A toy brand that sells online needs a small remote-controlled car that drives on floors, up walls and across ceilings. Buyers are parents of children from eight up, who judge it in the first ten minutes. Cars that slide off, die early or arrive rattling come back, and the brand pays the postage. Returned cars should be repairable at a bench.

The car must steer in tight spaces, including a turn on the spot, and stay where it stops on a wall. It must not mark paint. The brand wants a sculpted beast's face for a nose, a dark cockpit and working lamps. Flat batteries will drop it from ceilings, and children will poke at whatever moves. It works with the brand's existing infrared handset and charging lead.

| Item | Target or limit |
|---|---|
| Volume | 200,000 a year |
| Size | at most 170 x 95 x 50 mm |
| Mass | at most 70 g |
| Surfaces | painted plaster, doors, glass; uneven by up to 0.5 mm |
| Grip on a vertical wall | at least twice the car's weight |
| Speed up a wall | at least 0.4 m/s |
| Power while climbing | 6.5 W |
| Running time on a wall | 0.12 h, about 7 minutes |
| Control range | at least 7 m, 38 kHz infrared handset |
| Charging lead | 5 V, coaxial plug 2.5 x 0.7 mm |
| Fall | 2.4 m onto a wooden floor, still drives |
| Safety | EN 71-1, EN IEC 62115, ASTM F963; no finger reaches a fast-moving part; battery reached only with a tool |
| Cost | at most 7 euros from the factory, for a shop price near 25 |

The designer's answer:

**What holds it up**

At the 70 g limit the car weighs 0.69 N. With a friction coefficient of 0.7, hanging on a vertical wall takes 1 N of pressing force, and the twofold reserve takes 2 N. Magnets are useless on plaster. Propellers pushing the car against the wall come first to mind. Two rotors of 85 mm fill the permitted length, and 1 N from them costs 6.1 W in ideal air, before rotor and motor losses. That leaves nothing of 6.5 W for driving, and no reserve of grip.

Suction under a flat floor is cheaper. I count an area of 122 x 43 mm, just inside the line where the skirts touch. At 570 Pa it gives 570 x 0.122 x 0.043 = 3 N. The hems take about 0.5 N of that, so the tyres keep 2.5 N and hold 1.75 N, or 2.5 times the limit weight.

The leak sets the fan. I assume the hems leak like a gap of 0.15 mm. Their line is 337 mm long and air enters at 31 m/s, so with a discharge factor of 0.62 the flow is about 1 l/s. A centrifugal impeller of 24 mm at 34,000 rpm has a rim speed of 43 m/s, and 570 Pa is about a quarter of density times rim speed squared. Backward-swept vanes can do that. I estimate 0.8 mNm, which is 2.8 W at the shaft. One brushed coreless motor of 8.1 x 16.7 mm drives it directly. A brushless one would need a three-phase driver, which the 7 euros don't favour.

**Two wheels round a fan**

The fan belongs in the middle, so that its cavity feeds the whole floor. Four driven wheels would add gears and mass, so two drive and steer the car like a tank. Side by side on the fan's centreline, two gearboxes on a 40 mm floor would leave 18.5 mm between them, and the fan's cup is 28.6 mm across. I stagger them instead: one wheel 24 mm ahead of the fan, the other 24 mm behind. Both drives are then the same unit, one turned half round, and share one set of tools.

Two tyres on a diagonal don't keep a car level. The hems steady it, and four dummy wheels, 0.5 mm clear of the wall, catch any larger tilt. The cell goes in front and the board behind, to balance about the fan.

**The wheel drive**

Climbing at the limit takes 0.69 N plus about 0.2 N of hem drag. On a radius of 10 mm that is 4.5 mNm for each wheel, against a rating of 5. A 6 mm coreless motor runs free at 50,000 rpm and stalls at about 0.7 mNm behind its bridge, so I need roughly 100 to 1. Two equal spur stages would each need an 88-tooth wheel against a 9-tooth pinion: 26 mm across at module 0.3, larger than the 20 mm road wheel. A single-start worm on 32 teeth, then 9 teeth on 27, gives 96 to 1 in one thin box.

At an assumed 40% efficiency the motor gives 4.5 / 96 / 0.4 = 0.12 mNm and turns at about 41,600 rpm. The wheel makes 430 rpm, or 0.45 m/s. The worm's lead angle is 5.7 degrees, which only just locks, so the bridge also shorts the motor at rest.

A hand pushing the car against the locked worm can reach 80 mNm before the tyre skids. That is 80 / 5.4 = 14.8 N on a spur tooth, and with a form factor of 0.3, 14.8 / (3 x 0.4 x 0.3) = 41 MPa. The acetal output gear bears about 65. Worm and output gear are acetal and the compound gear between them is nylon, so each mesh pairs unlike plastics, in PTFE grease. The worm's ends bear on lid and case with 0.1 mm of play each, less than the rotor's float, so no thrust reaches the motor.

**Sealing without lifting the tyres**

The floor stands 1.5 mm above the wall. Four strips of 0.05 mm airtight nylon cloth are taped under it and flare out at 45 degrees, so that the outside air presses them down. They are creased 20 degrees further than they sit, and so can follow a hollow 0.7 mm deep. Stiffer sheet would take load off the tyres. The hems turn up so as not to catch. The front fold lies at 58.5 mm and the rear one at 61, which centres the suction within 1.3 mm of the point midway between the tyres.

**Air, heat and fingers**

The impeller runs in a closed cup. All its air leaves between the collar and the motor, through about 110 mm² at 9 m/s, and cools the can, which I expect near 75 °C. Cup, inlet ring and impeller are therefore nylon. From below, the guard's slots are at most 2.6 mm wide.

**Shell, chassis and making**

At 200,000 a year every rigid plastic piece is injection moulded; the tyres are pressed in silicone, which should leave no marks. The shell is painted ABS with 0.9 mm walls. A thermoformed skin would be lighter, but it would need its screw bosses and lamp seats bonded in. Moulding gives them at once, with one slide for the lamp tubes and one for the rear panel. The canopy is a separate black piece, which saves masking paint. The chassis is ABS, with a slide on each side for the wall's holes and the dummy wheels' stubs. Axles and stub pins are cold headed; skirts and foam pads are die-cut.

**Power and wiring**

The fan takes 1.6 A at 2.8 V, or 4.5 W; the wheels take 2 x 0.25 A at 3.7 V, or 1.85 W; the lamps take 0.15 W. Together that is 6.5 W, or 1.75 A from a single lithium cell. The wheels' share holds at the 70 g limit: a motor that runs at 50,000 rpm on 3.2 V gives 0.61 mNm per ampere, so 0.12 mNm takes 0.2 A, and I allow 0.05 A for running free. A cell of 250 mAh lasts 0.25 / 1.75 = 0.14 h. It lies on foam tape with about 11 mm free above its soft pouch, for falls on the roof. With a minute of charge left, or 29 mAh, the controller flashes all four lamps. Driving down from 5 m out on a ceiling, with 2.4 m of wall below, takes 16 s. The controller goes by the cell's voltage with the fan running; the threshold is to be set from discharge tests of new and worn cells. The charging plug opens a contact that switches the car off. The infrared receiver stands behind the canopy, at the car's highest point.

Motor, cell and lamp leads end in keyed plugs. They cost more than soldered ends, but a returned car comes apart without an iron. The lamps and receiver hang on one loom, clamped under the roof, with slack to lift the shell 40 mm.

**Putting it together**

Each gearbox is filled from its open side, greased and snapped shut. It drops into a slot of the chassis wall, slides 4 mm into its port and takes one screw. Inlet ring and fan unit follow under two screws, then dummy wheels, board and cell. The loom is plugged in, the shell takes four screws from below, and the skirts go on last.

**Check against the brief**

- Volume: to be confirmed; the processes suit it, but tool capacity is not planned yet.
- Size: met, 152 x 85 x 45 mm against 170 x 95 x 50.
- Mass: estimated at 66 g, to be weighed; 62 g are the pieces, and about 4 g leads, small parts on the board and paint.
- Surfaces: the skirts' 0.7 mm of reach covers 0.5; sealing on textured paint to be tested.
- Grip: 2.5 times the limit weight by calculation; it hangs on the assumed leak, so to be tested. On a ceiling, 3 N of suction less 0.69 N of weight leaves 2.3 N; that needs the same test.
- Speed: 0.45 m/s by calculation; to be tested on a tired cell.
- Power: 6.5 W by calculation at the 70 g limit, with no margin; to be tested.
- Running time: 0.143 h from the full nominal charge, less the 0.017 h that the low-cell warning keeps back for fetching the car down, leaves 0.126 h; to be tested.
- Control range and fall: to be tested. The brand has yet to supply its handset's code, which the controller must read.
- Safety: missed while the shell's points and edges are sharp; the rest of the standards to be tested. The guard and the four shell screws serve the access rules.
- Charging lead: the socket takes the 2.5 x 0.7 mm plug if its grip is at most 10 mm across; the brand must still give the size of its own.
- No marks on paint, no rattle on arrival, turning on the spot, and staying put on a wall with the wheels stopped: to be tested.
- Looks: the beast's face, dark canopy and four lamps are drawn; the brand hasn't judged them yet.
- Cost: not costed; parts, tools and assembly must be priced before release. Twin drives, brushed motors, snap-shut boxes and unpowered dummy wheels serve it.

Some weak spots stay open. A turn on the spot skids the staggered tyres and asks 8 to 10 mNm, over the rating for a second or two. The controller rests a motor after 2 s over 0.6 A, but a turn draws only about 0.5 A, so it must also limit how long a turn lasts, by a time worked out from the motor's heating. The nylon pinion takes the same 15 N as the acetal gear, with less strength when damp, and a hard push by hand brings the axle near its yield. So the pinion must get a stronger grade, and the axle a harder steel. The worm rubs at about 6.5 m/s, so its wear needs a life test. If the signal is lost the wheels stop and the fan runs on, so the car stays up only until the cell is empty. That drop could hurt someone below, so I don't accept it. The flashing lamps give time to fetch the car down, at the cost of a minute's running, but nobody may be looking. So before release the shell's points and edges must also be blunted until a 2.4 m fall onto a head proves harmless in test. That need is missed: how round the horns, fins and tail points must be is still to be worked out, with about 4 g left for it under the mass limit, and the model doesn't have it yet.

design.py (build123d, millimetres) builds the pieces and their assembly, and ends with product, the parts list, where each made piece names the folder of its shop programs. Its other words: bodies: what moves as one, the first standing still; joins: how the copies of a body hold; joints: a tree, each at 0 in the pose drawn; holds_by: the pair that keeps a setting, or hand, or load; flexible: thin and springy; stops: copies that meet at the end of a range; couples: gears, screws, belts and cables; rolls: how it runs on the floor; cables: drawn only; order: each copy with the way it comes from, and how far; show: about six seconds of the product at work; along: threaded on before the wire is fixed; yearly: how many are made in a year; spec: the ratings, loads, sizes and flows of such a product; drives: what moves each axis. Part 1 of 2:

FILE: design.py
import math
from functools import cache

from build123d import *

# The nose points to -y; the origin lies on the wall, under the fan. The car's own left side is +x.

SKIN, WALL, NYLON_WALL = 0.9, 1, 0.7  # of shell and canopy, of chassis and wheels, and of the fan's pieces
DRAFT = 0.6  # degrees
LEAD = 0.3  # lead-in chamfers
SCREW_D, SCREW_PILOT, SCREW_CLEAR, SCREW_HEAD_ROOM = 1.7, 1.35, 1.9, 3.7  # tapping screws for plastics
SCREW_L, SCREW_HEAD, SCREW_WEB = 5, (3.2, 1.4), 1  # and the floor under a sunk head
BOSS_D, SPIGOT = 3.4, 0.8  # screw bosses, and how deep one sits in its mate

# ---------------------------------------------------------------- axes
DRIVE_Y, DRIVE_TRACK, WHEEL_D, WHEEL_WIDTH = 24, 53, 20, 3.5  # the two drive wheels are staggered about the fan
AXLE_Z = WHEEL_D / 2
DUMMY_Y, DUMMY_X, DUMMY_LIFT = 36.5, 33.3, 0.5  # x of the inner face
DUMMY_Z, SPOKE = AXLE_Z + DUMMY_LIFT, 1.1

# ---------------------------------------------------------------- chassis
FLOOR_Z, FLOOR_T, FLOOR_HALF, FLOOR_FRONT, FLOOR_REAR = 1.5, 0.95, 20, -70, 61
FLOOR_TOP = FLOOR_Z + FLOOR_T
SIDE_HALF, SIDE_RAMP, SIDE_TOP, SIDE_END_TOP = 39, 4, 13.2, 3.8  # side walls
SIDE_DIP, SIDE_DIP_Y, PORT_TOP = 12, -31, 14.6  # their top is lower between the stubs, and higher over the port
PORT_SLIDE, PORT_PLAY = 4, 0.15  # a gearbox drops into a slot, and slides this far into its port
REST, REST_TOP = (2, 8), 5.5  # the step and fence at a gearbox's inner side
SIDE_HOLES, SIDE_HOLE_D, SIDE_HOLE_Z = (-29, -20.7, -12.4, -4.1, 4.2, 12.5, 30.3), 7, 7.3  # y in the left wall
CORNERS = [(x, y, z) for y, z in ((-64.5, 7), (56, 23)) for x in (-15, 15)]  # where the shell's bosses stand on the chassis's posts
FUNNEL_R, THROAT_R, THROAT_Z = 17.5, 8, 5  # suction cavity
GUARD_RINGS, GUARD_SPOKES, GUARD_BAR = ((2, 4.2), (5.2, 7.8)), 6, 1.4  # arc-shaped inlet holes
GROOVE, GROOVE_ROWS, GROOVE_PITCH, GROOVE_COUNT = (3.4, 2.6, 0.3), (40, 45, 50), 5.2, 6
STUB_D, STUB_PIN_D, STUB_GRIP, ROOT_R = 3.3, 1.5, 4, 0.5
STUB_JOURNAL, STUB_HEAD = (1.8, 2.8), (3.2, 0.7)
SKIRT_T, SKIRT_TAPE, SKIRT_ANGLE, SKIRT_R = 0.05, 3, 45, 0.4
SKIRT_FREE = 20  # degrees that the fold is creased further than it sits: off the wall, the flap hangs 0.7 mm lower
HEM_R, HEM_RISE, HEM = 1.5, 20, 0.6  # the flap slides on this curve; its edge is turned up by so many degrees, for this length
SKIRT_FRONT, MITRE_GAP = -58.5, 0.1  # the front fold centres the suction on the tyres
SIDE_SKIRT, END_SKIRT = FLOOR_REAR - SKIRT_FRONT, 2 * FLOOR_HALF  # their lengths at the fold

# ---------------------------------------------------------------- fan
FAN_POST_X, FAN_POST_TOP, EAR_D = 16.2, 10.3, 5.2
SHROUD_R, COLLAR_R, COLLAR_TOP = 13.6, 7.5, 22  # inside the holder: round the impeller, and round the motor, where the air leaves
SHROUD_TOP, COLLAR_Z = 15.4, 17  # its roof rises from the one to the other
RING_Z, RING_TOP, DISH_R, RING_R = THROAT_Z + WALL, 9.5, 12.4, SHROUD_R + NYLON_WALL  # dished inlet ring
IMPELLER_R, IMPELLER_TOP, VANES, VANE_EYE, VANE_SWEEP, FAN_GAP = 12, 13.8, 9, 5, 35, 0.5
DISC_ROOT = 1.8  # the impeller's disc thickens to this at the hub, so that the vanes' pull doesn't dish it at speed
FAN_MOTOR_D, FAN_MOTOR_L, FAN_SHAFT_D, FAN_SHAFT_L = 8.1, 16.7, 1, 4.9
HOLDER_Z, MOTOR_SEAT = IMPELLER_TOP + FAN_GAP, (2, 5.4)  # underside and radii of the motor's seat
FAN_MOTOR_Z = HOLDER_Z + 1
GUIDE_ANGLES, GUIDE_T = (55, 125, 235, 305), 0.8  # ribs that take the swirl out of the air and grip the motor
GUIDE_GRIP = 0.25  # the ribs stand this much closer than the can is wide, and the collar gives: they hold the thinnest can in damp, warm nylon
HOOK_W, HOOK_T, HOOK_BARB, HOOK_PLAY = 2.4, 1, 0.75, 0.2  # two arms snap over the motor's end
IMPELLER_BORE = IMPELLER_TOP - FAN_MOTOR_Z + FAN_SHAFT_L  # the shaft's tip stops on its floor, which sets both running gaps
KNURL, KNURL_L = 0.03, 2.4  # how far the knurl of a motor's shaft stands out, and its length

# ---------------------------------------------------------------- gearbox: x along the wheel's axle, y toward the motor, from the worm's plane
WORM_MODULE, SPUR_MODULE, PRESSURE_ANGLE, BACKLASH, SHIFT = 0.3, 0.4, 20, 0.05, 0.4
WHEEL_TEETH, PINION_TEETH, GEAR_TEETH = 32, 9, 27  # with a single-start worm: 96 to 1
WORM_D, WORM_THREAD = 3, (4.2, 8.5)  # pitch diameter, and y of the thread's ends
WORM_NOSE, WORM_NECK = (1.2, 2.9), (1.7, 9.5)  # diameter, and y of the end that takes the thrust
WORM_PLAY = 0.1  # at each end; together less than the rotor's end float of 0.3, so that no thrust reaches the motor
LAY_ANGLE, LAY_DISTANCE = 30, SPUR_MODULE * (PINION_TEETH + GEAR_TEETH) / 2  # where the compound gear lies
LAY_Y, LAY_Z = LAY_DISTANCE * math.cos(math.radians(LAY_ANGLE)), LAY_DISTANCE * math.sin(math.radians(LAY_ANGLE))
WORM_WHEEL_R = WORM_MODULE * WHEEL_TEETH / 2
WORM_Z = LAY_Z - WORM_WHEEL_R - WORM_D / 2
WORM_WHEEL_X, GEAR_X = (-0.8, 0.8), (2.1, 5.1)  # faces of the teeth
GEAR_RIM, GEAR_WEB = 3.7, 1.2  # the output gear's radius inside its rim, and its web
WORM_WHEEL_RECESS = 0.6  # the worm wheel's web is sunk by this, on the lid's side
MOTOR_D, MOTOR_L, MOTOR_SHAFT_D, MOTOR_SHAFT_L, MOTOR_Y = 6, 12.2, 0.8, 5.5, 10.5
CRADLES = (MOTOR_Y + 2.5, MOTOR_Y + 9.5)
MOTOR_PAD, PAD_SEAT_X = (5.8, 5.8, 2), 4.4  # foam on two ribs between the cradles: squeezed by 30%, it keeps the motor from turning
BOX_WALL = 0.6
BOX_LID_X, BOX_SPLIT_X, BOX_CASE_X = -MOTOR_D / 2 - BOX_WALL, -1.5, 6  # outer faces, and the seam between them
BOX_R, BOX_TOP, BOX_END = 6.5, 9.6, 23.5
BOX_X = FLOOR_HALF - WALL - 0.15 - BOX_CASE_X  # of the worm's plane in the car
BOX_EAR, BOX_EAR_T = (3.4, 26), 1  # its underside is level with the axle
CATCH_W, CATCH_T, CATCH_BARB, CATCH_X, CATCH_PLAY = 2, 0.9, 0.6, 3.3, 0.15  # a loop's legs are strained 3% as it snaps over
CATCHES = [(5.5, BOX_TOP, 1), (11.5, WORM_Z - MOTOR_D / 2 - BOX_WALL, -1)]  # y, z, and the way they face
PORT_D, PORT_X = 3.6, 8.2  # the axle's bearing boss
AXLE_D, AXLE_FROM, AXLE_TO, PIN_D, PIN_L = 1.5, -3.4, 14.7, 1, 10
PIN_FIT = 0.02  # play in the lid, which carries the gear pin's other end and is placed by it
AXLE_COLLAR = (2.3, 4.4, 5)  # the output gear is pressed up to it: diameter, and x of its faces
GREASE = "PTFE grease for plastics, NLGI 1: 30 mg on worm, wheel, spur teeth, both thrust faces, pin and axle bores"
END_PLAY, RUNNING, PRESS, SHAFT_PRESS = 0.15, 0.1, 0.06, 0.02  # presses on large seats, and on thin shafts before their knurl
HUB_FROM, TYRE_T, TYRE_CORNER, TYRE_STRETCH = PORT_X + 0.4, 1.2, 0.5, 0.35

# ---------------------------------------------------------------- electrics
BOARD_Z, BOARD_T = 9, 0.8
BOARD_TOP = BOARD_Z + BOARD_T
BOARD_OUTLINE = [(-18.5, 16), (8, 16), (8, 51), (11.5, 54), (11.5, FLOOR_REAR), (-11.5, FLOOR_REAR), (-11.5, 52), (-18.5, 52)]
BOARD_SCREWS, BOARD_HOLE, BOARD_CORNER = [(-15.3, 19.2), (-1.5, 52.7)], 2, 1
SWITCH_X, SWITCH_BODY, KNOB, SWITCH_STEP = -4.5, (12.6, 4.8, 4.6), (2, 4.5, 2), 2  # SK-23D07
SOCKET_X, SOCKET_BODY, SOCKET_BORE = 5, (5, 8.5, 5), 2.8  # takes a 2.5 x 0.7 coaxial plug with a grip of up to 10 mm
SWITCH_PINS = [(x, y) for y in (-1.9, -3.9) for x in (-4, -2, 2, 4)]  # from the middle of its rear edge
SOCKET_PINS, SOCKET_HOLE, SWITCH_HOLE = [(0, -7), (0, -3), (-1.9, -5)], 1.3, 0.8  # pin, sleeve and break contact
CHARGE_LAMP, CHARGE_LAMP_LEGS_Y, LED_HOLE = (-6.5, 55.6, 17.5), 54, 0.9  # its flange, over the switch; its legs are bent down to the board
# Headers: pitch, length beyond the end pins, depth, height, pin, hole in the board, the body's middle from the row of pins, and how far the plug stands out
NANO_FIT = (2.5, 1.7, 3.5, 9, 0.9, 1.2, 0, 6.5)  # Molex Nano-Fit
PH, PICOBLADE = (2, 1.95, 4.5, 6, 0.5, 0.75, -0.55, 1.6), (1.25, 1.5, 3.2, 4.2, 0.32, 0.5, 0.45, 1.6)  # JST PH and Molex PicoBlade
LATCH, PEG_AT, PEG_HOLE = (5.2, 2.85), (1.25, -1.34), 1.3  # Nano-Fit: the latch's guard, and the peg, from the first pin
# Each header's series, ways, middle and turn
HEADERS = {"cell": (NANO_FIT, 3, (2.6, 21), 0), "fan": (NANO_FIT, 2, (-6.6, 21), 0), "right": (PH, 2, (-16.2, 26.7), 90),
           "left": (PH, 2, (-16.2, 34.2), 90), "loom": (PICOBLADE, 9, (-15.8, 44.8), 90)}
LOOM_CLAMP, LOOM_CLAMP_SIZE, LOOM_BARB = (-9, 46, 29.1), (3, 2.2, 4.4), 0.2  # under the roof: its middle; length, gap and height
LOOM_SLEEVE = (2.6, 2, 5)  # shrunk onto the nine leads: outside, bore, length
CELL, CELL_AT, PAD, PAD_CORNER = (20, 30, 6.5), (3.1, -34.2), (18, 26, 1), 1
CELL_Z = FLOOR_TOP + GROOVE[2] + PAD[2]
# The cell lies on foam tape, with free room above its soft pouch. Its pocket: the side that each wall stands on, from where to where along it, and its top
CELL_WALLS = [((1, 0), -15, 15, 10), ((-1, 0), -13, -3, 7.5), ((0, -1), -5, 5, 7.5), ((0, 1), -8, 0, 7.5)]
RECEIVER = (5.6, 3, 7.6)
SHIELD_WINDOW = (1.7, 1.6)
RECEIVER_LEAD_PITCH, SHIELD_T = 1.9, 0.25
LED_D, LED_FLANGE, LED_L, LED_LEADS, LED_PITCH, LED_LEG = 3, (3.8, 1), 5.15, 4, 2.54, 0.45  # T-1

# ---------------------------------------------------------------- shell, given for the left half
# A block is a flat top, corner by corner: x, y, z, and the lean from upright of the side that runs to the next corner.
# A trim is a plane: a point on it and its outward direction.
RIM = 3.5  # height of the shell's lower edge
TAIL_LIFT = (55, 35)  # it rises behind this y, by so many degrees
ARCH_R = WHEEL_D / 2 + 1.3
# Wing: x, y, z of the crest; heading of the section from +x toward the nose; reach to the rim; run and height of the valley
WING = [(5.5, -74.8, 9.7, 85, 2.7, 9.5, 12.3), (10, -73.8, 11.5, 74, 3, 8.5, 13.3), (16.5, -70.5, 15, 60, 4, 7, 15.5),
        (25.3, -61.5, 21, 40, 6.4, 7, 19.5), (31.5, -50, 25.5, 20, 7.9, 5.5, 23), (34.8, -33, 29.5, 5, 6, 6, 25),
        (35.3, -18, 31, 0, 5.3, 3.6, 27), (34.5, -6, 30.5, 0, 5.6, 2.2, 27), (33, 8, 27, 0, 5.5, 2, 24)]
WING_TRIM = ((0, -8.5, 30.5), (0, 1, 0.7))
# Side pod: y, outer x, height
POD = [(-13, 36.5, 28), (0, 39, 30.3), (13, 41.4, 31.2), (27, 42.6, 31.2), (41, 42.2, 29), (52, 40, 23.5), (61, 35.3, 15)]
# Sill between the arches: y, outer x, height
SILL = [(-18, 38.8, 10), (-8, 41.9, 13), (2, 42.6, 14), (13, 42.3, 12.5), (24, 39.5, 9)]
DECK = [(16, -60, 22.5, 2), (28, -48, 22.5, 2), (33, -28, 22.5, 2), (33, 12, 22.5, 2)]
DECK_TRIM = ((0, -47, 22.5), (0, -0.45, 1))
VENT = [(31.3, 11, 25, 12), (24.3, 7, 25, 20), (20.5, -15, 25, 5), (32.5, -15, 25, 42)]
VENT_RIBS = [[(28.5, 11, 28.3, 22), (29.7, 0.3, 26.8, 15), (30.7, 0.5, 26.8, 12), (29.5, 11, 28.3, 5)],
             [(25.5, 9.5, 28.5, 22), (26.8, -1.5, 26.8, 15), (27.8, -1.3, 26.8, 12), (26.5, 9.5, 28.5, 5)],
             [(22, 7.5, 29.5, 20), (19.5, -13, 27, 5), (20.2, -13, 27, 15), (23.4, -2, 28.3, 15), (23.6, 7.5, 29.5, 5)]]
WEDGE = [(32.3, -1, 26.5, 10), (26, -3, 26.5, 30), (21.5, -14, 26.5, 5), (32.3, -14, 26.5, 5)]
# Stepped plate: y, height
PLATE = [(-30, 22.8), (-22, 26.2), (-12, 28.8)]
PLATE_STEPS, PLATE_STEP = (29.5, 26.4, 23.2), 0.4
PLATE_TRIM = ((0, -14, 28.3), (0, 1, 0.3))
LOUVRE_BED = [(17, -47.5, 23, 10), (22, -50, 22.8, 25), (26.8, -46.5, 23.8, 25), (28.7, -35.5, 26.2, 20), (26, -29.5, 27, 20), (18.5, -30.5, 26.2, 8)]
# Louvre fins: inner tip, shoulder, and the x at which the bevelled end meets the bed
LOUVRES = [((14.5, -45, 26.3), (23, -44.5, 26.8), 27), ((15.7, -38.3, 27.8), (25.3, -37.3, 28.3), 29.5), ((17.3, -33, 29), (24.8, -31.3, 29.5), 27.5)]
LOUVRE_RAKE, LOUVRE_LAND = 38, 0.8
# Mane and head: y, half width, height of the edge, height of the crown
MANE = [(-66.3, 8.5, 15, 15.5), (-63.8, 14, 17.7, 18), (-60.5, 17.3, 20, 20), (-55, 19.8, 22.7, 22), (-49, 21.2, 25, 23.5)]
MANE_TRIM = ((0, -50.3, 24.5), (0, 1, 0.5))
MANE_STEP = (1.2, 1.1)  # a second, lower edge runs round the mane: so much further out, and so much lower
HEAD = [(-73, 6, 14.8, 17.3), (-66, 9.6, 17, 21), (-60, 12.3, 20.8, 23.4), (-54, 14.8, 23.6, 24.4), (-47, 15, 22, 23)]
HEAD_TRIM = ((0, -71.2, 17.4), (0, -1, 0.45))
TONGUE = [(1, -72.2, 5), (19, -68.3, 4.7)]  # height, y of the middle, radius
TONGUE_TRIMS = [((0, -74, 14.3), (0, -1, 0.85)), ((0, 0, 17.8), (0, 0, 1))]
TEMPLE = [(17.6, -51, 25.3, 20), (12.7, -47.6, 26, 25), (7.5, -49.5, 25.2, 30), (8.5, -57.5, 23.4, 30), (14.4, -55.8, 24, 25)]
# Brows, and a second ridge above each: x, y, z of the crest, and half the width
RIDGES = [[(1.8, -70.8, 18.5, 0.8), (3.6, -67, 21, 1.3), (7, -62.3, 23.4, 1.8), (10.5, -58, 24.8, 1.6), (13, -54.5, 25.4, 0.9)],
          [(1.3, -65, 22, 0.7), (3.5, -62, 23.7, 1.2), (6.5, -58.7, 24.7, 1.3), (8.5, -56, 24.6, 0.8)]]
CHEEK = [(3.7, -71.3, 17.8, 15), (5.8, -71.5, 16.2, 10), (8.7, -67, 18.2, 20), (5.3, -65.8, 20.3, 20)]
FOREHEAD = [(0, -63, 23.9, 25), (3.5, -59.5, 25.4, 25), (2.5, -56, 26.7, 25), (0, -58.3, 25.7, 2)]
EAR = [(5.6, -53.4, 27.3, 20), (5.1, -53.4, 27.3, 25), (2.9, -56.8, 25.6, 20), (5.8, -58.5, 25.3, 25)]
# The canopy's seat rises toward the tail. A level is a teardrop: height over the seat, front y, rear y, half width, how pointed its nose is
SEAT = Plane(origin=(0, 0, 34.2), x_dir=(1, 0, 0), z_dir=Vector(0, 0, 1).rotate(Axis.X, 8))
FUSELAGE = [(0, -48.7, 26.4, 12.8, 0), (-1.7, -54.5, 29, 14.7, 0.2), (-5, -59.5, 31, 16.1, 0.3), (-15, -62, 33, 17, 0.25)]
# Poles of half a teardrop: share of its length, share of its half width, and what a pointed nose adds to that
TEARDROP = [(0, 0, 0), (0, 0.7, -1), (0.3, 0.48, 0.7), (0.76, 2.03, -0.2), (1, 0.5, 0), (1, 0, 0)]
CANOPY_OPENING = [(-2, -43.5, 21, 9.7, 0), (1, -44.2, 21.7, 10.1, 0)]
SHOULDER = [(15.2, 4, 31.8, 20), (17.8, 21, 32.2, 30), (12.5, 36, 34.2, 20), (7, 36, 35.5, 10), (7, 4, 33.8, 20)]
# Dome in front of each scoop: y, height at the inner side, height at the outer side
DOME = [(19, 32.5, 29.8), (30, 33.9, 30), (43, 34.5, 30)]
DOME_TRIM = ((18, 22.5, 32.3), (0.2, -1, 0.8))
# Hood of the rear pod, and the cap behind it: y, outer x, height
HOOD = [(33, 35.6, 37.6), (45, 36.7, 38), (57, 36.5, 37.8)]
HOOD_TRIMS = [((0, 41.5, 38), (0, -1, 0.9)), ((0, 55, 38), (0, 1, 0.5))]
CAP = [(48, 35.9, 37.2), (58, 35.8, 37.1), (69, 34.8, 36.3)]
CAP_TRIMS = [((20, 66.3, 36.5), (0, 1, 0.02)), ((32, 65.8, 36.5), (0.7, 0.7, 0.02))]
CAP_LEDGE = [(11.7, 60.3, 34, 5), (16.7, 60.3, 37.2, 5), (16.7, 65.5, 36.6, 3), (11.7, 65.5, 33.9, 5)]
HORN = [(32.7, 42.5, 37.6, 50), (33, 24.3, 32.2, 35), (33.8, 24.5, 32.2, 14), (33.6, 42.5, 37.6, 5)]
HORN_TRIMS = [((29.7, 22.6, 30.3), (-0.75, -0.65, 0.35)), ((27, 30, 30), (-1, -0.1, 0.1)), ((35.8, 40, 28), (1, -0.07, 0.03))]
# Tail fin: y, inner x, outer x, underside, top
TAIL_FIN = [(62, 19, 30, 33.8, 36), (67, 19.9, 28, 34.9, 36.9), (75, 21.7, 24.5, 37.3, 38.5)]
BACK = [(15, 8, 31.8, 1.2), (15, 62, 31.8, 1.2)]
RAIL = [(7, 29, 33.6, 5), (9.5, 33, 33.6, 25), (9.5, 61.3, 33.6, 10), (7, 61.3, 33.6, 5)]
RAIL_NOSE = [(7, 22, 36.5, 5), (8, 22, 36.5, 20), (9.3, 35, 35.5, 20), (7, 35, 35.5, 5)]
# Central tail: y, half width, height; and each of its points: y, x of the crest, height, half width
TAIL = [(18, 6.5, 36), (31, 7.4, 39.3), (48, 7.5, 40.3), (65, 7.1, 41)]
TAIL_UNDERSIDE = 32.5
TAIL_POINT = [(36, 5.2, 38, 0.8), (50, 5.3, 40, 1.5), (63, 5.4, 41.6, 1.7), (68.5, 5.7, 42.6, 0.7)]
RIVET, RIVET_D = (27.2, 19.2, 31), 2.6
LAMP, LAMP_D, LAMP_MOUTH = (29.4, -64.6, 17.5), 6.2, 3.6
LAMP_FAIRING = [(28.5, -61.5, 21, 20), (30.5, -61.5, 21, 20), (31.3, -56, 23.2, 10), (29.7, -56, 23.2, 20)]
LAMP_BORE, LAMP_SEAT_Y = 3.1, -58.2  # for a T-1 lamp, which goes in from behind up to its flange
TAIL_LAMP, TAIL_LAMP_SEAT_Y = (26, 68, 22), 65.6
NOZZLE = (11, 5, 36.8, 62.1)  # width, height, z and y of the floor of the hollow in the tail's end
RECEIVER_Y, WELL_FLOOR = 33.7, 37.5
WELL = [(3.2, 29.5, WELL_FLOOR, 5), (3.2, 35.4, WELL_FLOOR, 5)]
WELL_MOUTH, WELL_LEDGE = 2.9, 1.1  # the receiver comes up through the floor, and is pushed back onto this ledge
WELL_RIB = [(3.5, 26, 38.1, 5), (4.2, 26, 38.1, 25), (4.2, 37.5, 39.9, 25), (3.5, 37.5, 39.9, 5)]
# Openings: the height at which the outline holds, how far down they reach, and the outline seen from above
NOSE_SLOT = (12, 12, [(4.6, -80), (7.3, -80), (8.7, -74.5), (9.7, -66.1), (5.9, -71.3), (4.6, -71.8)])
JAW = [(6.3, -71, 15.2, 2), (9.9, -66.5, 15.2, 2), (9.9, -64.5, 15.2, 2), (7.5, -65.5, 15.2, 2)]  # the head's side ends here over the slot
# Inside, these blunt the edges where two hollows meet: x from and to, y from and to, height
RELIEFS = [(14.2, 33.8, -15.5, -11.5, VENT[0][2] - SKIN), (13, 14.5, -24.2, -20.5, 23.2)]
EYE = (21, 4, [(5, -65.6), (8, -65.5), (9, -63), (7.3, -63.4)])
SIDE_GAP = (23, 3, [(13.9, -27.3), (17.2, -27.5), (19.7, -24.4), (17, -22), (15.7, -17.5)])
VENT_GAP = (26, 4, [(32.6, -4.5), (34.7, -4), (34.7, 1.5), (32.6, 1)])
SCOOP = (33, 6, [(17.7, 38.5), (25.3, 35.5), (27, 31), (28, 26.8), (29.2, 26.8), (29.2, 39.3), (19, 39.6)])
# Canopy: levels of its frame and of its sides; y and height of its roof
CANOPY_FRAME = [(0, -48.3, 26, 12.5, 0), (0.8, -47.9, 25.5, 12.1, 0), (1.6, -47, 24.3, 11.3, 0)]
CANOPY_SIDES = [(-0.5, -46.5, 23, 10.9, 0), (5, -44, 16, 9.3, 0), (10, -40, 7, 6, 0)]
CANOPY_ROOF = [(-50, 1.6), (-35, 5.2), (-18, 7.8), (0, 8.5), (14, 7.3), (26, 4.5)]
CANOPY_TAB = [(3.4, 21.8, 2.4, 15), (2.4, 24.4, 2.2, 15)]  # the squared rear end of its frame
CANOPY_CROWN = 4  # fall of the roof at the canopy's greatest width
PEGS, PEG_D, PEG_L = (-46.5, 23.7), 1.4, 1.8  # y of the pegs that place it


# ---------------------------------------------------------------- sculpted bodies
def both(points):
    """The points and their mirror images, as one outline."""
    return [*points, *((-x, *rest) for x, *rest in reversed(points))]


def across(y):
    """The upright plane across the car at y."""
    return Plane((0, y, 0), x_dir=(1, 0, 0), z_dir=(0, -1, 0))


def trimmed(solid, trims, wall=0):
    """What lies behind the trims, each moved in by wall."""
    for point, outward in trims:
        solid = solid.split(Plane(point, z_dir=outward).offset(-wall), keep=Keep.BOTTOM)
    return solid


def block(corners, depth, wall=0, trims=()):
    """A flat top whose sides lean out as they go down by depth (up, if it is negative). With wall, the room inside it."""
    points = [Vector(corner[:3]) for corner in corners]
    middle = sum(points, Vector()) / len(points)
    edges = list(zip(points, points[1:] + points[:1]))
    up = Vector(0, 0, math.copysign(1, depth))
    top = sum(((a - middle).cross(b - middle) for a, b in edges), Vector())
    sense = math.copysign(1, top.dot(up))
    faces = [(middle, top * sense), (middle - Vector(0, 0, depth), -up)]
    for (a, b), (*_, lean) in zip(edges, corners):
        fall = (b - a).cross(up).normalized() * sense * math.tan(math.radians(lean)) - up
        faces.append((a, fall.cross(b - a) * sense))
    return trimmed(Solid.make_box(300, 300, 300, Plane((-150, -150, -150))), [*faces, *trims], wall)


def on_curve(poles, share):
    """A point of a Bezier curve."""
    while len(poles) > 1:
        poles = [a + (b - a) * share for a, b in zip(poles, poles[1:])]
    return poles[0]


def inset(row, before, after, normal, wall):
    """A section's points moved in, further where the body tapers, so that the wall is even."""
    sides = []
    for k in range(len(row) - 1):
        inward = normal.cross((row[k + 1] - row[k]).normalized())
        onward = after[k] + after[k + 1] - before[k] - before[k + 1]
        sides.append((inward, wall * math.hypot(1, onward.dot(inward) / onward.dot(normal))))
    sides = [(Vector(0, 0, 1), -1), *sides, (Vector(0, 0, 1), -1)]
    moved = []
    for point, (a, p), (b, q) in zip(row, sides, sides[1:]):
        c = a.dot(b)
        moved.append(point + ((a + b) * ((p + q) / 2 / (1 + c)) if c > 0.8 else (a * (p - c * q) + b * (q - c * p)) / (1 - c * c)))
    return moved


def skin(sections, pulls=(), wall=0, trims=()):
    """A smooth body through sections: a plane, and an outline from one foot over the top to the other.
    The points numbered in pulls bend the outline toward them. With wall, the room inside it."""
    rows = [[plane.from_local_coords(point) for point in outline] for plane, outline in sections]
    corners = [k for k in range(len(rows[0])) if k not in pulls]
    spans = list(zip(corners, corners[1:]))
    if wall:
        counts = [1 if b - a == 1 else 2 * (b - a) for a, b in spans]
        rows = [[row[0], *(on_curve(row[a:b + 1], (k + 1) / n) for (a, b), n in zip(spans, counts) for k in range(n))] for row in rows]
        spans = [(sum(counts[:k]), sum(counts[:k + 1])) for k in range(len(counts))]
        rows = [inset(row, rows[max(k - 1, 0)], rows[min(k + 1, len(rows) - 1)], sections[k][0].z_dir, wall) for k, row in enumerate(rows)]

    def edge(run):
        if len(run) == 2:
            return Edge.make_line(*run)
        return Edge.make_spline(run, parameters=list(range(len(run)))) if wall else Edge.make_bezier(*run)

    wires = [Wire([*(edge(row[a:b + 1]) for a, b in spans), edge([row[-1], row[0]])]) for row in rows]
    return trimmed(Solid.make_loft(wires), trims, wall)


def teardrops(levels, wall=0, plane=Plane.XY):
    """The left half of a body through teardrop levels, reaching just past the middle. With wall, the room inside it."""
    wires = []
    for k, (height, front, rear, half, point) in enumerate(levels):
        a, b = levels[max(k - 1, 0)], levels[min(k + 1, len(levels) - 1)]
        inward = [wall * math.hypot(1, (b[i] - a[i]) / (b[0] - a[0])) for i in (1, 2, 3)]
        front, rear, half = front + 1.3 * inward[0], rear - inward[1], half - 1.15 * inward[2]
        poles = [plane.from_local_coords((half * (width + point * shift) if width else -0.1, front + (rear - front) * length, height))
                 for length, width, shift in TEARDROP]
        wires.append(Wire([Edge.make_bezier(*poles), Edge.make_line(poles[-1], poles[0])]))
    return Solid.make_loft(wires)


def prism(plane, outline, length, draft=DRAFT):
    """A polygon drawn out from its plane, narrowing by its draft."""
    with BuildPart() as drawn:
        with BuildSketch(plane) as section:
            Polygon(*outline, align=None)
        extrude(section.sketch, length, dir=plane.z_dir, taper=draft)
    return drawn.solid()


def oblong(u0, u1, v0, v1):
    """The corners of a rectangle, anticlockwise."""
    (u0, u1), (v0, v1) = sorted((u0, u1)), sorted((v0, v1))
    return [(u0, v0), (u1, v0), (u1, v1), (u0, v1)]


def lead_in(mouth, way, d):
    """The cone that chamfers the mouth of a bore."""
    return Solid.make_cone(d / 2 + LEAD, d / 2 - 0.1, LEAD + 0.1, Plane(mouth, z_dir=way))


def rod(start, way, length, d, draft=DRAFT):
    """A round boss or core pin that is d across at its start and widens by its draft."""
    plane, grow = Plane(start, z_dir=way), length * math.tan(math.radians(draft))
    return Solid.make_cone(d / 2, d / 2 + grow, length, plane) if draft else Solid.make_cylinder(d / 2, length, plane)


def screw_boss(end, way, length):
    """A boss that runs from its free end to its root, cored all the way by the pilot hole for a tapping screw."""
    return rod(end, way, length, BOSS_D) - rod(end, way, length, SCREW_PILOT + slope(SCREW_L), -DRAFT) - lead_in(end, way, SCREW_PILOT)


def lathe(outline):
    """A body turned about z from its half section: radius, z."""
    with BuildPart() as body:
        with BuildSketch(Plane.XZ) as section:
            Polygon(*outline, align=None)
        revolve(section.sketch, Axis.Z)
    return body.solid()


def slope(height):
    """How far a wall of this height leans by its draft."""
    return height * math.tan(math.radians(DRAFT))


def arc_holes(inner, outer, count, bar):
    """A ring of arc-shaped openings with bars between them."""
    with BuildSketch() as holes:
        Circle(outer)
        Circle(inner, mode=Mode.SUBTRACT)
        with PolarLocations(outer / 2 + 0.5, count):
            Rectangle(outer + 1, bar, mode=Mode.SUBTRACT)
    return holes.sketch


# ---------------------------------------------------------------- shell and canopy
def wing(wall):
    sections = []
    for x, y, z, heading, reach, run, valley in WING:
        out = Vector(1, 0, 0).rotate(Axis.Z, -heading)
        outline = [(reach + 0.1, 0), (reach - 0.3, 0.58 * z), (0.78 * reach, 0.85 * z), (0.8, z - 0.5), (-0.6, z),
                   (-1.4 * run, valley - 0.4 * (z - valley)), (-1.4 * run - 2, 0)]
        sections.append((Plane((x, y, 0), x_dir=out, z_dir=out.cross(Vector(0, 0, 1))), outline))
    return skin(sections, (1, 2), wall, [WING_TRIM])


def side_pod(wall):
    sections = [(across(y), [(x, 0), (x - 0.6, 0.8 * z), (x - 1.2, z), (x - 6, z), (11, z), (10, 0)]) for y, x, z in POD]
    return skin(sections, (1, 2, 3), wall) - block(VENT, -9, -wall)


def sill(wall):
    return skin([(across(y), [(x, 0), (x - 0.3, 0.7 * z), (x - 1.2, z), (34, z + 4), (33, 0)]) for y, x, z in SILL], (1, 2), wall)


def stepped_plate(wall):
    steps = [] if wall else [(x + run, rise) for x in PLATE_STEPS for run, rise in ((0.15, PLATE_STEP), (-0.15, 0))]
    top = [(33.5, 0), *(steps or [(23, 0)]), (17, 0), (13, -2.5)]
    sections = [(across(y), [(34.2, 0), *((x, z + rise) for x, rise in top), (12.4, 0)]) for y, z in PLATE]
    return skin(sections, (len(top) - 1,), wall, [PLATE_TRIM])


def dome(wall):
    return skin([(across(y), [(31, 0), (30, low), (24, high), (11, high - 0.7), (10, 0)]) for y, high, low in DOME], (2,), wall, [DOME_TRIM])


def hood(rows, trims, wall):
    sections = [(across(y), [(x + 0.6, 0), (x, z - 10), (x - 0.3, z - 2.5), (x - 3.8, z - 0.2), (25, z + 0.5), (16.7, z), (10.9, z - 5), (10.2, 0)])
                for y, x, z in rows]
    return skin(sections, (2, 4), wall, trims)


def crowned(rows, trim, wall):
    sections = [(across(y), both([(x + 1.5, 0), (x, edge), (x / 2, edge + (crown - edge) * 4 / 3)])) for y, x, edge, crown in rows]
    return skin(sections, (2, 3), wall, [trim])


def tongue(wall):
    return trimmed(Solid.make_loft([Wire.make_circle(r - 1.05 * wall, Plane((0, y, z), x_dir=(-1, 0, 0))) for z, y, r in TONGUE]), TONGUE_TRIMS, wall)


def central_tail(wall):
    foot = TAIL_UNDERSIDE - 3
    sections = [(across(y), both([(x + 0.4, foot), (x, z - 5), (x - 0.8, z - 1.8), (3.7, z - 0.7), (2, z + 0.2)])) for y, x, z in TAIL]
    behind_canopy = (SEAT.from_local_coords((0, CANOPY_FRAME[0][2] + RUNNING, 0)), (0, -0.6, 1))
    end = ((0, BACK[1][1], BACK[1][2]), (0, 1, 0.02)) if wall else ((0, BACK[1][1], TAIL_UNDERSIDE - 1.5), (0, 1, -1))
    return skin(sections, (2, 4, 5, 7), wall, [behind_canopy, end]) - block(both(WELL), -6, -wall)


def fuselage(wall):
    return trimmed(teardrops(FUSELAGE, wall, SEAT), [(SEAT.origin, SEAT.z_dir)] if wall else [], wall)


def louvre(tip, shoulder, end_x):
    back = Vector(0, LOUVRE_LAND, 0)
    tip, shoulder = Vector(tip), Vector(shoulder)
    bevel = math.degrees(math.atan2(end_x - shoulder.X, 3))
    return block([(*tip, LOUVRE_RAKE), (*shoulder, bevel), (*(shoulder + back), 12), (*(tip + back), 3)], tip.Z - DECK[0][2] + 1)


def ridge(rows):
    sections = [(across(y), [(x + 1.7 * w, z - 4), (x + 0.7 * w, z - 0.3), (x, z + 0.3), (x - 0.8 * w, z - 0.1), (x - 3.6 * w, z - 4)]) for x, y, z, w in rows]
    return skin(sections, (2,))


def tail_fin():
    return skin([(across(y), [(outer, low), (outer - 0.3, high), (inner + 0.3, high), (inner, low)]) for y, inner, outer, low, high in TAIL_FIN])


def tail_point():
    sections = [(across(y), [(x + 0.75 * w, z - 3.2 * w), (x + 0.65 * w, z - 0.3 * w), (x + 0.2, z), (x - 0.4, z), (x - 0.3 - 2.1 * w, z - 3.2 * w)]) for y, x, z, w in TAIL_POINT]
    return skin(sections, (1,))


def mane_step():
    out, down = MANE_STEP
    sections = [(across(y), [(x + out + 0.4, edge - 4), (x + out, edge - down), (x - 0.5, edge - down), (x - 0.6, edge - 4)]) for y, x, edge, _ in MANE]
    return skin(sections, trims=[(Vector(MANE_TRIM[0]) - (0, 0.3, 0), MANE_TRIM[1])])


def trim_pieces():
    """What stands on the left half of the shell, too fine to be hollow."""
    rivet = rod(Vector(RIVET) + (0, 0, 0.4), (0, 0, -1), 1.5, RIVET_D, 10) - rod(Vector(RIVET) + (0, 0, 0.15), (0, 0, 1), 1, RIVET_D / 2, 10)
    return [*(block(rib, 5) for rib in VENT_RIBS), *(louvre(*fin) for fin in LOUVRES), *(ridge(rows) for rows in RIDGES),
            block(CHEEK, 2.5), block(FOREHEAD, 5), block(EAR, 4.6), block(RAIL, 3), block(RAIL_NOSE, 2.5), block(WELL_RIB, 1.8), block(CAP_LEDGE, 3.5),
            block(LAMP_FAIRING, 2.5), mane_step(), tail_fin(), tail_point(), rivet,
            rod(LAMP, (0, 1, 0), 10, LAMP_D, 2), rod(TAIL_LAMP, (0, -1, 0), 3, LAMP_D - 1, 2)]


def side_bodies(wall):
    return [wing(wall), side_pod(wall), sill(wall), stepped_plate(wall), dome(wall), hood(HOOD, HOOD_TRIMS, wall), hood(CAP, CAP_TRIMS, wall),
            block(WEDGE, 7, wall), block(LOUVRE_BED, 7, wall), block(HORN, 13, wall, HORN_TRIMS), block(SHOULDER, 7, wall), block(TEMPLE, 6, wall)]


def middle_bodies(wall):
    return [block(both(DECK), 22.5, wall, [DECK_TRIM]), block(both(BACK), 31.8, wall), tongue(wall), crowned(MANE, MANE_TRIM, wall),
            crowned(HEAD, HEAD_TRIM, wall), fuselage(wall), central_tail(wall)]


def opening(height, depth, outline):
    """A window that widens upward."""
    with BuildPart() as window:
        with BuildSketch(Plane.XY.offset(height)) as plan:
            Polygon(*outline, align=None)
        extrude(plan.sketch, 8, dir=(0, 0, 1), taper=-1.5)
        extrude(plan.sketch, depth, dir=(0, 0, -1), taper=1.5)
    return window.solid()


def front_lamp_bore():
    x, y, z = LAMP
    return [rod((x, LAMP_SEAT_Y + 1, z), (0, -1, 0), 4, LAMP_BORE, 0), rod((x, LAMP_SEAT_Y - 2.5, z), (0, -1, 0), 7, LAMP_MOUTH)]


def rear_cuts():
    """The tail lamp's bore, and the hollow in the end of the central tail."""
    x, y, z = TAIL_LAMP
    width, height, nozzle_z, floor_y = NOZZLE
    nozzle = prism(across(y), oblong(-width / 2, width / 2, nozzle_z - height / 2, nozzle_z + height / 2), y - floor_y, 2)
    return [rod((x, TAIL_LAMP_SEAT_Y - 1, z), (0, 1, 0), 5, LAMP_BORE, 0), nozzle]


def arches():
    """The left wheel arches, open downward."""
    with BuildPart() as cut:
        with BuildSketch(Plane.YZ.offset(DUMMY_X - 3)) as side:
            with Locations((-DUMMY_Y, DUMMY_Z), (DUMMY_Y, DUMMY_Z)):
                Circle(ARCH_R)
            for y in (-DUMMY_Y, DUMMY_Y):
                lean = math.radians(3)
                touch, foot = (ARCH_R * math.cos(lean), DUMMY_Z + ARCH_R * math.sin(lean)), ARCH_R / math.cos(lean) + (DUMMY_Z + 2) * math.tan(lean)
                Polygon((y - foot, -2), (y + foot, -2), (y + touch[0], touch[1]), (y - touch[0], touch[1]), align=None)
        extrude(side.sketch, 15)
    return cut.solids()


def under_cuts():
    """Where the lower edge of the left half stands above the rim: the arches, and the lifted tail."""
    y, angle = TAIL_LIFT
    return [*arches(), prism(Plane.YZ, [(y, 0), (y + 20, 0), (y + 20, RIM + 20 * math.tan(math.radians(angle))), (y, RIM)], 45, 0)]


def switch_notch():
    half = SWITCH_STEP + KNOB[0] / 2 + 0.4
    top = BOARD_TOP + (SWITCH_BODY[2] + KNOB[2]) / 2 + 0.5
    return prism(across(FLOOR_REAR + 4), [(SWITCH_X - half - 0.3, 0), (SWITCH_X + half + 0.3, 0), (SWITCH_X + half, top), (SWITCH_X - half, top)], 5, 0)


def loom_clamp():
    """Two barbed cheeks under the roof, which squeeze the loom's sleeve, so that no pull reaches the lamps or the receiver."""
    (x, y, z), (length, gap, height) = LOOM_CLAMP, LOOM_CLAMP_SIZE
    face, back, low, high = gap / 2, gap / 2 + WALL, -height / 2, height / 2
    cheek = [(face, high), (face, low + 1.4), (face - LOOM_BARB, low + 0.8), (face + LEAD, low), (back, low), (back + slope(height), high)]
    return [prism(Plane.YZ.offset(x - length / 2), [(y + way * u, z + v) for u, v in cheek], length, 0) for way in (-1, 1)]


def panel_holes():
    """For the charging plug and the charge lamp."""
    x, _, z = CHARGE_LAMP
    return [rod((SOCKET_X, FLOOR_REAR - 1, BOARD_TOP + SOCKET_BODY[2] / 2), (0, 1, 0), 5, SOCKET_BORE + 2, 2), rod((x, FLOOR_REAR - 1, z), (0, 1, 0), 5, LED_D - 0.5, 2)]


@cache
def shell_outside():
    """The left half of the body as one solid, with its openings."""
    with BuildPart() as half:
        add([*middle_bodies(0), *side_bodies(0), *trim_pieces()])
        split(bisect_by=Plane.YZ)
        split(bisect_by=Plane.XY.offset(RIM))
        mouth = block([(x, y, WELL_FLOOR - 2, 1) for x, y in oblong(-WELL_MOUTH, WELL_MOUTH, WELL[0][1] + 0.05, WELL[1][1] - WELL_LEDGE)], -3)
        add([*(opening(*window) for window in (NOSE_SLOT, EYE, SIDE_GAP, VENT_GAP, SCOOP)), mouth, *front_lamp_bore(), *rear_cuts(),
             teardrops(CANOPY_OPENING, 0, SEAT),
             *(SEAT * rod((0, y, -PEG_L - 1), (0, 0, 1), PEG_L + 2, PEG_D - 0.5, 9) for y in PEGS)], mode=Mode.SUBTRACT)
    return half.part


@cache
def shell_room():
    """The left half of the room inside the body, less the screw bosses and lamp seats that stand in it."""
    with BuildPart() as half:
        add([*middle_bodies(SKIN), *side_bodies(SKIN), block(JAW, 15)])
        add([block([(x, y, height, 2) for x, y in oblong(*plan)], 5) for *plan, height in RELIEFS])
        split(bisect_by=Plane.YZ)
        add([screw_boss(end, (0, 0, 1), 17) for end in CORNERS[1::2]], mode=Mode.SUBTRACT)
        x, _, z = LAMP
        add(block([(x + u, LAMP_SEAT_Y + v, z - 2.7, DRAFT) for u, v in oblong(-2.7, 2.7, -8, -slope(2.7 + LED_FLANGE[0] / 2))], -12), mode=Mode.SUBTRACT)
    return half.part


def make_shell():
    with BuildPart() as shell:
        add(shell_outside())
        add([shell_room(), *under_cuts()], mode=Mode.SUBTRACT)
        mirror(about=Plane.YZ)
        add([switch_notch(), *panel_holes()], mode=Mode.SUBTRACT)
        add(loom_clamp())
    return shell.part


def canopy_bubble(wall):
    half = CANOPY_FRAME[0][3]
    roof = [(across(y), both([(half + 1, -6), (half, z - CANOPY_CROWN), (half / 2, z + CANOPY_CROWN / 3)])) for y, z in CANOPY_ROOF]
    return teardrops(CANOPY_SIDES, wall) & skin(roof, (2, 3), wall)


def make_canopy():
    with BuildPart() as canopy:
        add([teardrops(CANOPY_FRAME), canopy_bubble(0), block(both(CANOPY_TAB), 1.2)])
        split(bisect_by=Plane.XY)
        split(bisect_by=Plane.YZ)
        add(canopy_bubble(SKIN), mode=Mode.SUBTRACT)
        mirror(about=Plane.YZ)
        add([rod((0, y, -PEG_L), (0, 0, 1), PEG_L + 0.3, PEG_D - 0.2, 2) for y in PEGS])
    return canopy.part


# ---------------------------------------------------------------- chassis
def box_place(side):
    """Where a gearbox lies: side is 1 for the left one, behind the fan, and -1 for the right one, ahead of it."""
    return Location((side * BOX_X, side * DRIVE_Y, AXLE_Z), (0, 0, 90 - 90 * side))


def chassis_room():
    """What lies between the side walls."""
    inner, top = FLOOR_HALF - WALL - slope(SIDE_TOP - FLOOR_TOP), SIDE_TOP + 5
    return prism(across(FLOOR_REAR + 5), both([(inner, FLOOR_TOP), (inner + slope(top - FLOOR_TOP), top)]), FLOOR_REAR - FLOOR_FRONT + 10, 0)


def side_wall():
    """The left wall, with its lightening holes, the gearbox's hooked port and two stubs for dummy wheels."""
    end, port, slot = FLOOR_REAR - 0.5, PORT_D + PORT_PLAY, DRIVE_Y - PORT_SLIDE
    rise = [(end, FLOOR_TOP), (end - 0.5, SIDE_END_TOP), (SIDE_HALF + SIDE_RAMP, SIDE_END_TOP), (SIDE_HALF, SIDE_TOP)]
    top = [(DRIVE_Y + LAY_Y + 1.5, PORT_TOP), (slot, PORT_TOP), (slot, SIDE_DIP), (SIDE_DIP_Y, SIDE_DIP), (SIDE_DIP_Y - 2.5, SIDE_TOP)]
    with BuildPart() as wall:
        with BuildSketch(Plane.YZ.offset(FLOOR_HALF)):
            Polygon(*rise, *top, *both(rise)[len(rise):], align=None)
            with Locations(*((y, SIDE_HOLE_Z) for y in SIDE_HOLES)):
                Circle(SIDE_HOLE_D / 2, mode=Mode.SUBTRACT)
            SlotCenterPoint(((slot + DRIVE_Y) / 2, AXLE_Z), (DRIVE_Y, AXLE_Z), port, mode=Mode.SUBTRACT)
            Polygon((slot + port / 2, AXLE_Z), (slot + port / 2 + LEAD, PORT_TOP), (slot - port / 2 - 2 * LEAD, PORT_TOP), (slot - port / 2, AXLE_Z),
                    align=None, mode=Mode.SUBTRACT)
        extrude(amount=2, dir=(-1, 0, 0))
        add(chassis_room(), mode=Mode.SUBTRACT)
        for y in (-DUMMY_Y, DUMMY_Y):
            tip = (DUMMY_X - RUNNING, y, DUMMY_Z)
            add(rod(tip, (-1, 0, 0), tip[0] - FLOOR_HALF, STUB_D))
            fillet(wall.edges().filter_by(GeomType.CIRCLE).sort_by(lambda edge: (edge.arc_center - Vector(FLOOR_HALF, y, DUMMY_Z)).length)[0], ROOT_R)
            seat = STUB_PIN_D - SHAFT_PRESS
            add([rod(tip, (-1, 0, 0), STUB_GRIP, seat, 0), rod(Vector(tip) - (STUB_GRIP, 0, 0), (-1, 0, 0), 12, seat, -DRAFT), lead_in(tip, (-1, 0, 0), STUB_PIN_D - 0.4)], mode=Mode.SUBTRACT)
    return wall.solid()


def gearbox_rest():
    """The left gearbox's lid stands on this step, and the fence beside it takes the wheel's side force."""
    (width, length), face, step = REST, BOX_X + BOX_LID_X - END_PLAY, AXLE_Z - BOX_R - RUNNING
    back = face - WALL - LEAD
    section = [(back, FLOOR_TOP), (face + width, FLOOR_TOP), (face + width, step), (face, step), (face, REST_TOP - LEAD), (face - LEAD, REST_TOP), (back, REST_TOP)]
    return prism(across(DRIVE_Y + length / 2), section, length, 0)


def funnel(lift=0):
    """The suction cavity under the fan, raised by lift."""
    with BuildPart() as cavity:
        with BuildSketch(Plane.XZ):
            with BuildLine():
                ThreePointArc((FUNNEL_R, FLOOR_Z + lift), (FUNNEL_R - 5, FLOOR_Z + lift + 1.1), (THROAT_R + lift, THROAT_Z + min(lift, WALL)))
                Polyline((THROAT_R + lift, THROAT_Z + min(lift, WALL)), (0, THROAT_Z + min(lift, WALL)), (0, FLOOR_Z), (FUNNEL_R, FLOOR_Z),
                         *([(FUNNEL_R, FLOOR_Z + lift)] if lift else []))
            make_face()
        revolve(axis=Axis.Z)
    return cavity.solid()


def cell_wall(side, start, end, top):
    """One wall of the cell's pocket."""
    out, along = Vector(side), Vector(abs(side[1]), abs(side[0]))
    face = abs(out.dot(Vector(CELL))) / 2 + RUNNING + slope(top - FLOOR_TOP)
    return block([(*(Vector(*CELL_AT, top) + out * u + along * v), DRAFT) for u, v in oblong(face, face + WALL, start, end)], top - FLOOR_TOP)

def make_chassis():
    groove_w, groove_l, groove_depth = GROOVE
    rows = [way * y for y in GROOVE_ROWS for way in (-1, 1)]
    post_d = SCREW_HEAD_ROOM + 2 * SKIN
    with BuildPart() as chassis:
        with BuildSketch(Plane.XY.offset(FLOOR_Z)):
            Polygon(*oblong(-FLOOR_HALF, FLOOR_HALF, FLOOR_FRONT, FLOOR_REAR), align=None)
        extrude(amount=FLOOR_T)
        add([*(half.rotate(Axis.Z, turn) for half in (side_wall(), gearbox_rest()) for turn in (0, 180)), funnel(WALL)])
        # Seat of the inlet ring, front lip, and the wall that carries the board's rear edge
        add(rod((0, 0, RING_Z), (0, 0, -1), 1.5, 2 * THROAT_R + 2.6, 10))
        add(block([(x, y, RIM - 0.2, 0) for x, y in oblong(-FLOOR_HALF, FLOOR_HALF, FLOOR_FRONT, FLOOR_FRONT + WALL)], RIM - 0.2 - FLOOR_TOP))
        add(block([(x, y, BOARD_Z, DRAFT) for x, y in oblong(SWITCH_X, SOCKET_X, FLOOR_REAR - 0.1 - WALL, FLOOR_REAR - 0.1)], BOARD_Z - FLOOR_TOP))
        # Rows of grooves in the underside, each under a rib
        with BuildSketch(Plane.XY.offset(FLOOR_TOP)):
            with Locations(*((0, y) for y in rows)):
                Rectangle((GROOVE_COUNT - 1) * GROOVE_PITCH + groove_w + 2 * WALL, groove_l + 1.2)
        extrude(amount=groove_depth)
        # The cell's pocket: a flat bed for its tape, and a wall on each side
        with BuildSketch(Plane.XY.offset(FLOOR_TOP)):
            with Locations(CELL_AT):
                Rectangle(*PAD[:2])
        extrude(amount=groove_depth)
        add([cell_wall(*wall) for wall in CELL_WALLS])
        # Posts for the shell, the fan, the gearboxes and the board
        add([rod((x, y, z + SPIGOT), (0, 0, -1), z + SPIGOT - FLOOR_TOP, post_d) for x, y, z in CORNERS])
        tops = [*((way * FAN_POST_X, 0, FAN_POST_TOP) for way in (-1, 1)), *((x, y, BOARD_Z) for x, y in BOARD_SCREWS),
                *(tuple((box_place(side) * Location(BOX_EAR)).position) for side in (-1, 1))]
        add([screw_boss(top, (0, 0, -1), top[2] - FLOOR_TOP) for top in tops])
        add(funnel(), mode=Mode.SUBTRACT)
        for x, y, z in CORNERS:
            web = z - SCREW_WEB
            add([rod((x, y, web), (0, 0, -1), web, SCREW_HEAD_ROOM), rod((x, y, web), (0, 0, 1), SCREW_WEB, SCREW_CLEAR, 0),
                 rod((x, y, z), (0, 0, 1), 1, BOSS_D + RUNNING, 8)], mode=Mode.SUBTRACT)
        with BuildSketch(Plane.XY.offset(FLOOR_Z)):
            with Locations(*((0, y) for y in rows)):
                with GridLocations(GROOVE_PITCH, 0, GROOVE_COUNT, 1):
                    Rectangle(groove_w, groove_l)
        extrude(amount=groove_depth, mode=Mode.SUBTRACT)
        with BuildSketch(Plane.XY.offset(THROAT_Z)):
            for inner, outer in GUARD_RINGS:
                add(arc_holes(inner, outer, GUARD_SPOKES, GUARD_BAR))
        extrude(amount=WALL, mode=Mode.SUBTRACT)
    return chassis.part


def skirt_section():
    """The upper face of a skirt: taped leg, fold, flap, the curve that slides on the wall, and the upturned hem. The fold begins at the origin."""
    fall = 1 - math.cos(math.radians(SKIRT_ANGLE))
    flap = (FLOOR_Z - SKIRT_T - (SKIRT_R + SKIRT_T + HEM_R) * fall) / math.sin(math.radians(SKIRT_ANGLE))
    with BuildLine() as section:
        run = Line((-SKIRT_TAPE, 0), (0, 0))
        run = JernArc(run @ 1, run % 1, SKIRT_R + SKIRT_T, -SKIRT_ANGLE)
        run = PolarLine(run @ 1, flap, -SKIRT_ANGLE)
        run = JernArc(run @ 1, run % 1, HEM_R, SKIRT_ANGLE + HEM_RISE)
        PolarLine(run @ 1, HEM, HEM_RISE)
    return section.wire()


def skirt(length):
    """A flat strip, creased along y. Its ends are mitred, so that the four meet like a frame."""
    upper = skirt_section()
    with BuildPart() as strip:
        with BuildSketch(Plane.XZ):
            make_face(upper.offset_2d(SKIRT_T, side=Side.RIGHT).edges())
        extrude(amount=length, both=True)
        for way in (-1, 1):
            split(bisect_by=Plane((0, way * (length / 2 - MITRE_GAP), 0), z_dir=(1, -way, 0)))
    return strip.part


def make_side_skirt():
    return skirt(SIDE_SKIRT)


def make_end_skirt():
    return skirt(END_SKIRT)


def make_dummy_wheel():
    r, hub = WHEEL_D / 2, STUB_JOURNAL[1] - 2 * RUNNING
    web, face = hub - SPOKE, WHEEL_WIDTH
    with BuildPart() as wheel:
        add(lathe([(STUB_JOURNAL[0] / 2 + RUNNING, 0), (1.9, 0), (1.9, web), (7.3, web), (8.2, face - SKIN), (r - SKIN - 0.05, face - SKIN), (r - SKIN, 0), (r, 0),
                   (r - 0.04, face - 0.5), (r - 0.5, face), (7.7, face), (6.8, hub), (STUB_JOURNAL[0] / 2 + RUNNING, hub)]))
        with BuildSketch(Plane.XY.offset(web)):
            add(arc_holes(2.8, 8.4, 6, SPOKE))
        extrude(amount=face - web, mode=Mode.SUBTRACT)
    return wheel.part


# The stub pin's shoulder stands on z = 0; its knurled shank points down.
STUB_PROFILE = [(0, -STUB_GRIP), (STUB_PIN_D / 2 - 0.2, -STUB_GRIP), (STUB_PIN_D / 2, LEAD - STUB_GRIP), (STUB_PIN_D / 2, 0), (STUB_JOURNAL[0] / 2, 0),
                (STUB_JOURNAL[0] / 2, STUB_JOURNAL[1]), (STUB_HEAD[0] / 2, STUB_JOURNAL[1]), (STUB_HEAD[0] / 2, STUB_JOURNAL[1] + STUB_HEAD[1] - 0.25),
                (STUB_HEAD[0] / 2 - 0.4, STUB_JOURNAL[1] + STUB_HEAD[1]), (0, STUB_JOURNAL[1] + STUB_HEAD[1])]


def make_stub_pin():
    with BuildPart() as pin:
        add(lathe(STUB_PROFILE))
    return pin.part


# ---------------------------------------------------------------- fan
def dish(r):
    """Height of the inlet ring's upper face at the radius r."""
    return RING_Z + 0.4 + (RING_TOP - RING_Z - 0.4) * (r - THROAT_R) / (DISH_R - THROAT_R)


def make_inlet_ring():
    with BuildPart() as ring:
        with BuildSketch(Plane.XY.offset(RING_TOP)):
            SlotCenterToCenter(2 * FAN_POST_X, EAR_D + 0.2)
            Circle(RING_R)
            Circle(DISH_R, mode=Mode.SUBTRACT)
            with Locations((-FAN_POST_X, 0), (FAN_POST_X, 0)):
                Circle(BOSS_D / 2 + RUNNING, mode=Mode.SUBTRACT)
        extrude(amount=-NYLON_WALL)
        add(lathe([(THROAT_R, RING_Z), (THROAT_R + 0.7, RING_Z), (DISH_R + 0.3, RING_TOP - NYLON_WALL), (DISH_R, RING_TOP), (THROAT_R, dish(THROAT_R))]))
    return ring.part


def make_impeller():
    disc, tip, lift = IMPELLER_TOP - NYLON_WALL, IMPELLER_R - 0.65, 1.25 * FAN_GAP
    floor, nose = IMPELLER_TOP - IMPELLER_BORE, dish(THROAT_R) + lift
    polar = lambda r, angle: (r * math.cos(math.radians(angle)), r * math.sin(math.radians(angle)))
    with BuildPart() as impeller:
        with BuildSketch(Plane.XY.offset(disc)):
            with BuildLine(mode=Mode.PRIVATE) as camber:
                ThreePointArc(polar(VANE_EYE, 0), polar((VANE_EYE + tip) / 2, -0.45 * VANE_SWEEP), polar(tip, -VANE_SWEEP))
            with PolarLocations(0, VANES):
                SlotArc(camber.edge(), NYLON_WALL + 0.1)
        extrude(amount=-(disc - RING_Z), taper=DRAFT)
        # The vanes follow the inlet ring
        add(lathe([(0, 0), (RING_R, 0), (RING_R, dish(RING_R) + lift), (THROAT_R, nose), (0, nose)]), mode=Mode.SUBTRACT)
        bore = (FAN_SHAFT_D - SHAFT_PRESS) / 2
        add(lathe([(bore, floor), (0, floor), (0, nose), (0.6, nose), (1.8, IMPELLER_TOP - DISC_ROOT), (IMPELLER_R, disc), (IMPELLER_R, IMPELLER_TOP),
                   (bore + LEAD, IMPELLER_TOP), (bore, IMPELLER_TOP - LEAD)]))
    return impeller.part


HOOK_X, HOOK_Z = FAN_MOTOR_D / 2 + RUNNING, FAN_MOTOR_Z + FAN_MOTOR_L + HOOK_PLAY  # the corner under each hook


def hook_window():
    """The slot from under the hooks down through the holder's floor."""
    return block([(x, y, HOOK_Z, DRAFT) for x, y in oblong(-HOOK_X, HOOK_X, -HOOK_W / 2 - RUNNING, HOOK_W / 2 + RUNNING)], HOOK_Z - HOLDER_Z)


def motor_hook():
    """An arm beside the fan motor, with a barb over its end and a ramp that lets the motor in."""
    tip, height = FAN_MOTOR_D / 2 - HOOK_BARB, 2
    arm = block([(x, y, HOOK_Z + height, DRAFT) for x, y in oblong(tip, HOOK_X + HOOK_T, -HOOK_W / 2, HOOK_W / 2)], HOOK_Z + height - HOLDER_Z)
    return trimmed(arm, [((tip, 0, HOOK_Z + 0.5), (-1.5, 0, 1))])


def shroud_room():
    """The pocket that the impeller runs in, up to the roof."""
    return lathe([(0, RING_TOP), (SHROUD_R, RING_TOP), (SHROUD_R - slope(SHROUD_TOP - RING_TOP), SHROUD_TOP), (COLLAR_R, COLLAR_Z), (0, COLLAR_Z)])


def guide_rib(grips):
    """A rib along x under the roof, from the shroud to the motor's seat. One that grips goes on up between collar and motor."""
    can, half = (FAN_MOTOR_D - GUIDE_GRIP) / 2, GUIDE_T / 2
    section = [(HOOK_X + HOOK_T, HOLDER_Z), (RING_R - 0.4, HOLDER_Z), (RING_R - 0.4, SHROUD_TOP + 0.2), (COLLAR_R, COLLAR_Z + 0.2), (HOOK_X + HOOK_T, FAN_MOTOR_Z)]
    with BuildPart() as rib:
        add(prism(across(half), section, GUIDE_T, 0))
        if grips:
            upright = prism(Plane.XY.offset(HOLDER_Z), oblong(can - 1, COLLAR_R + 0.4, -half - 0.05, half + 0.05), COLLAR_TOP - HOLDER_Z)
            add(upright - lathe([(0, HOLDER_Z), (can, HOLDER_Z), (can, COLLAR_TOP - 3 * LEAD), (can + LEAD, COLLAR_TOP), (0, COLLAR_TOP)]))
    return rib.solid()
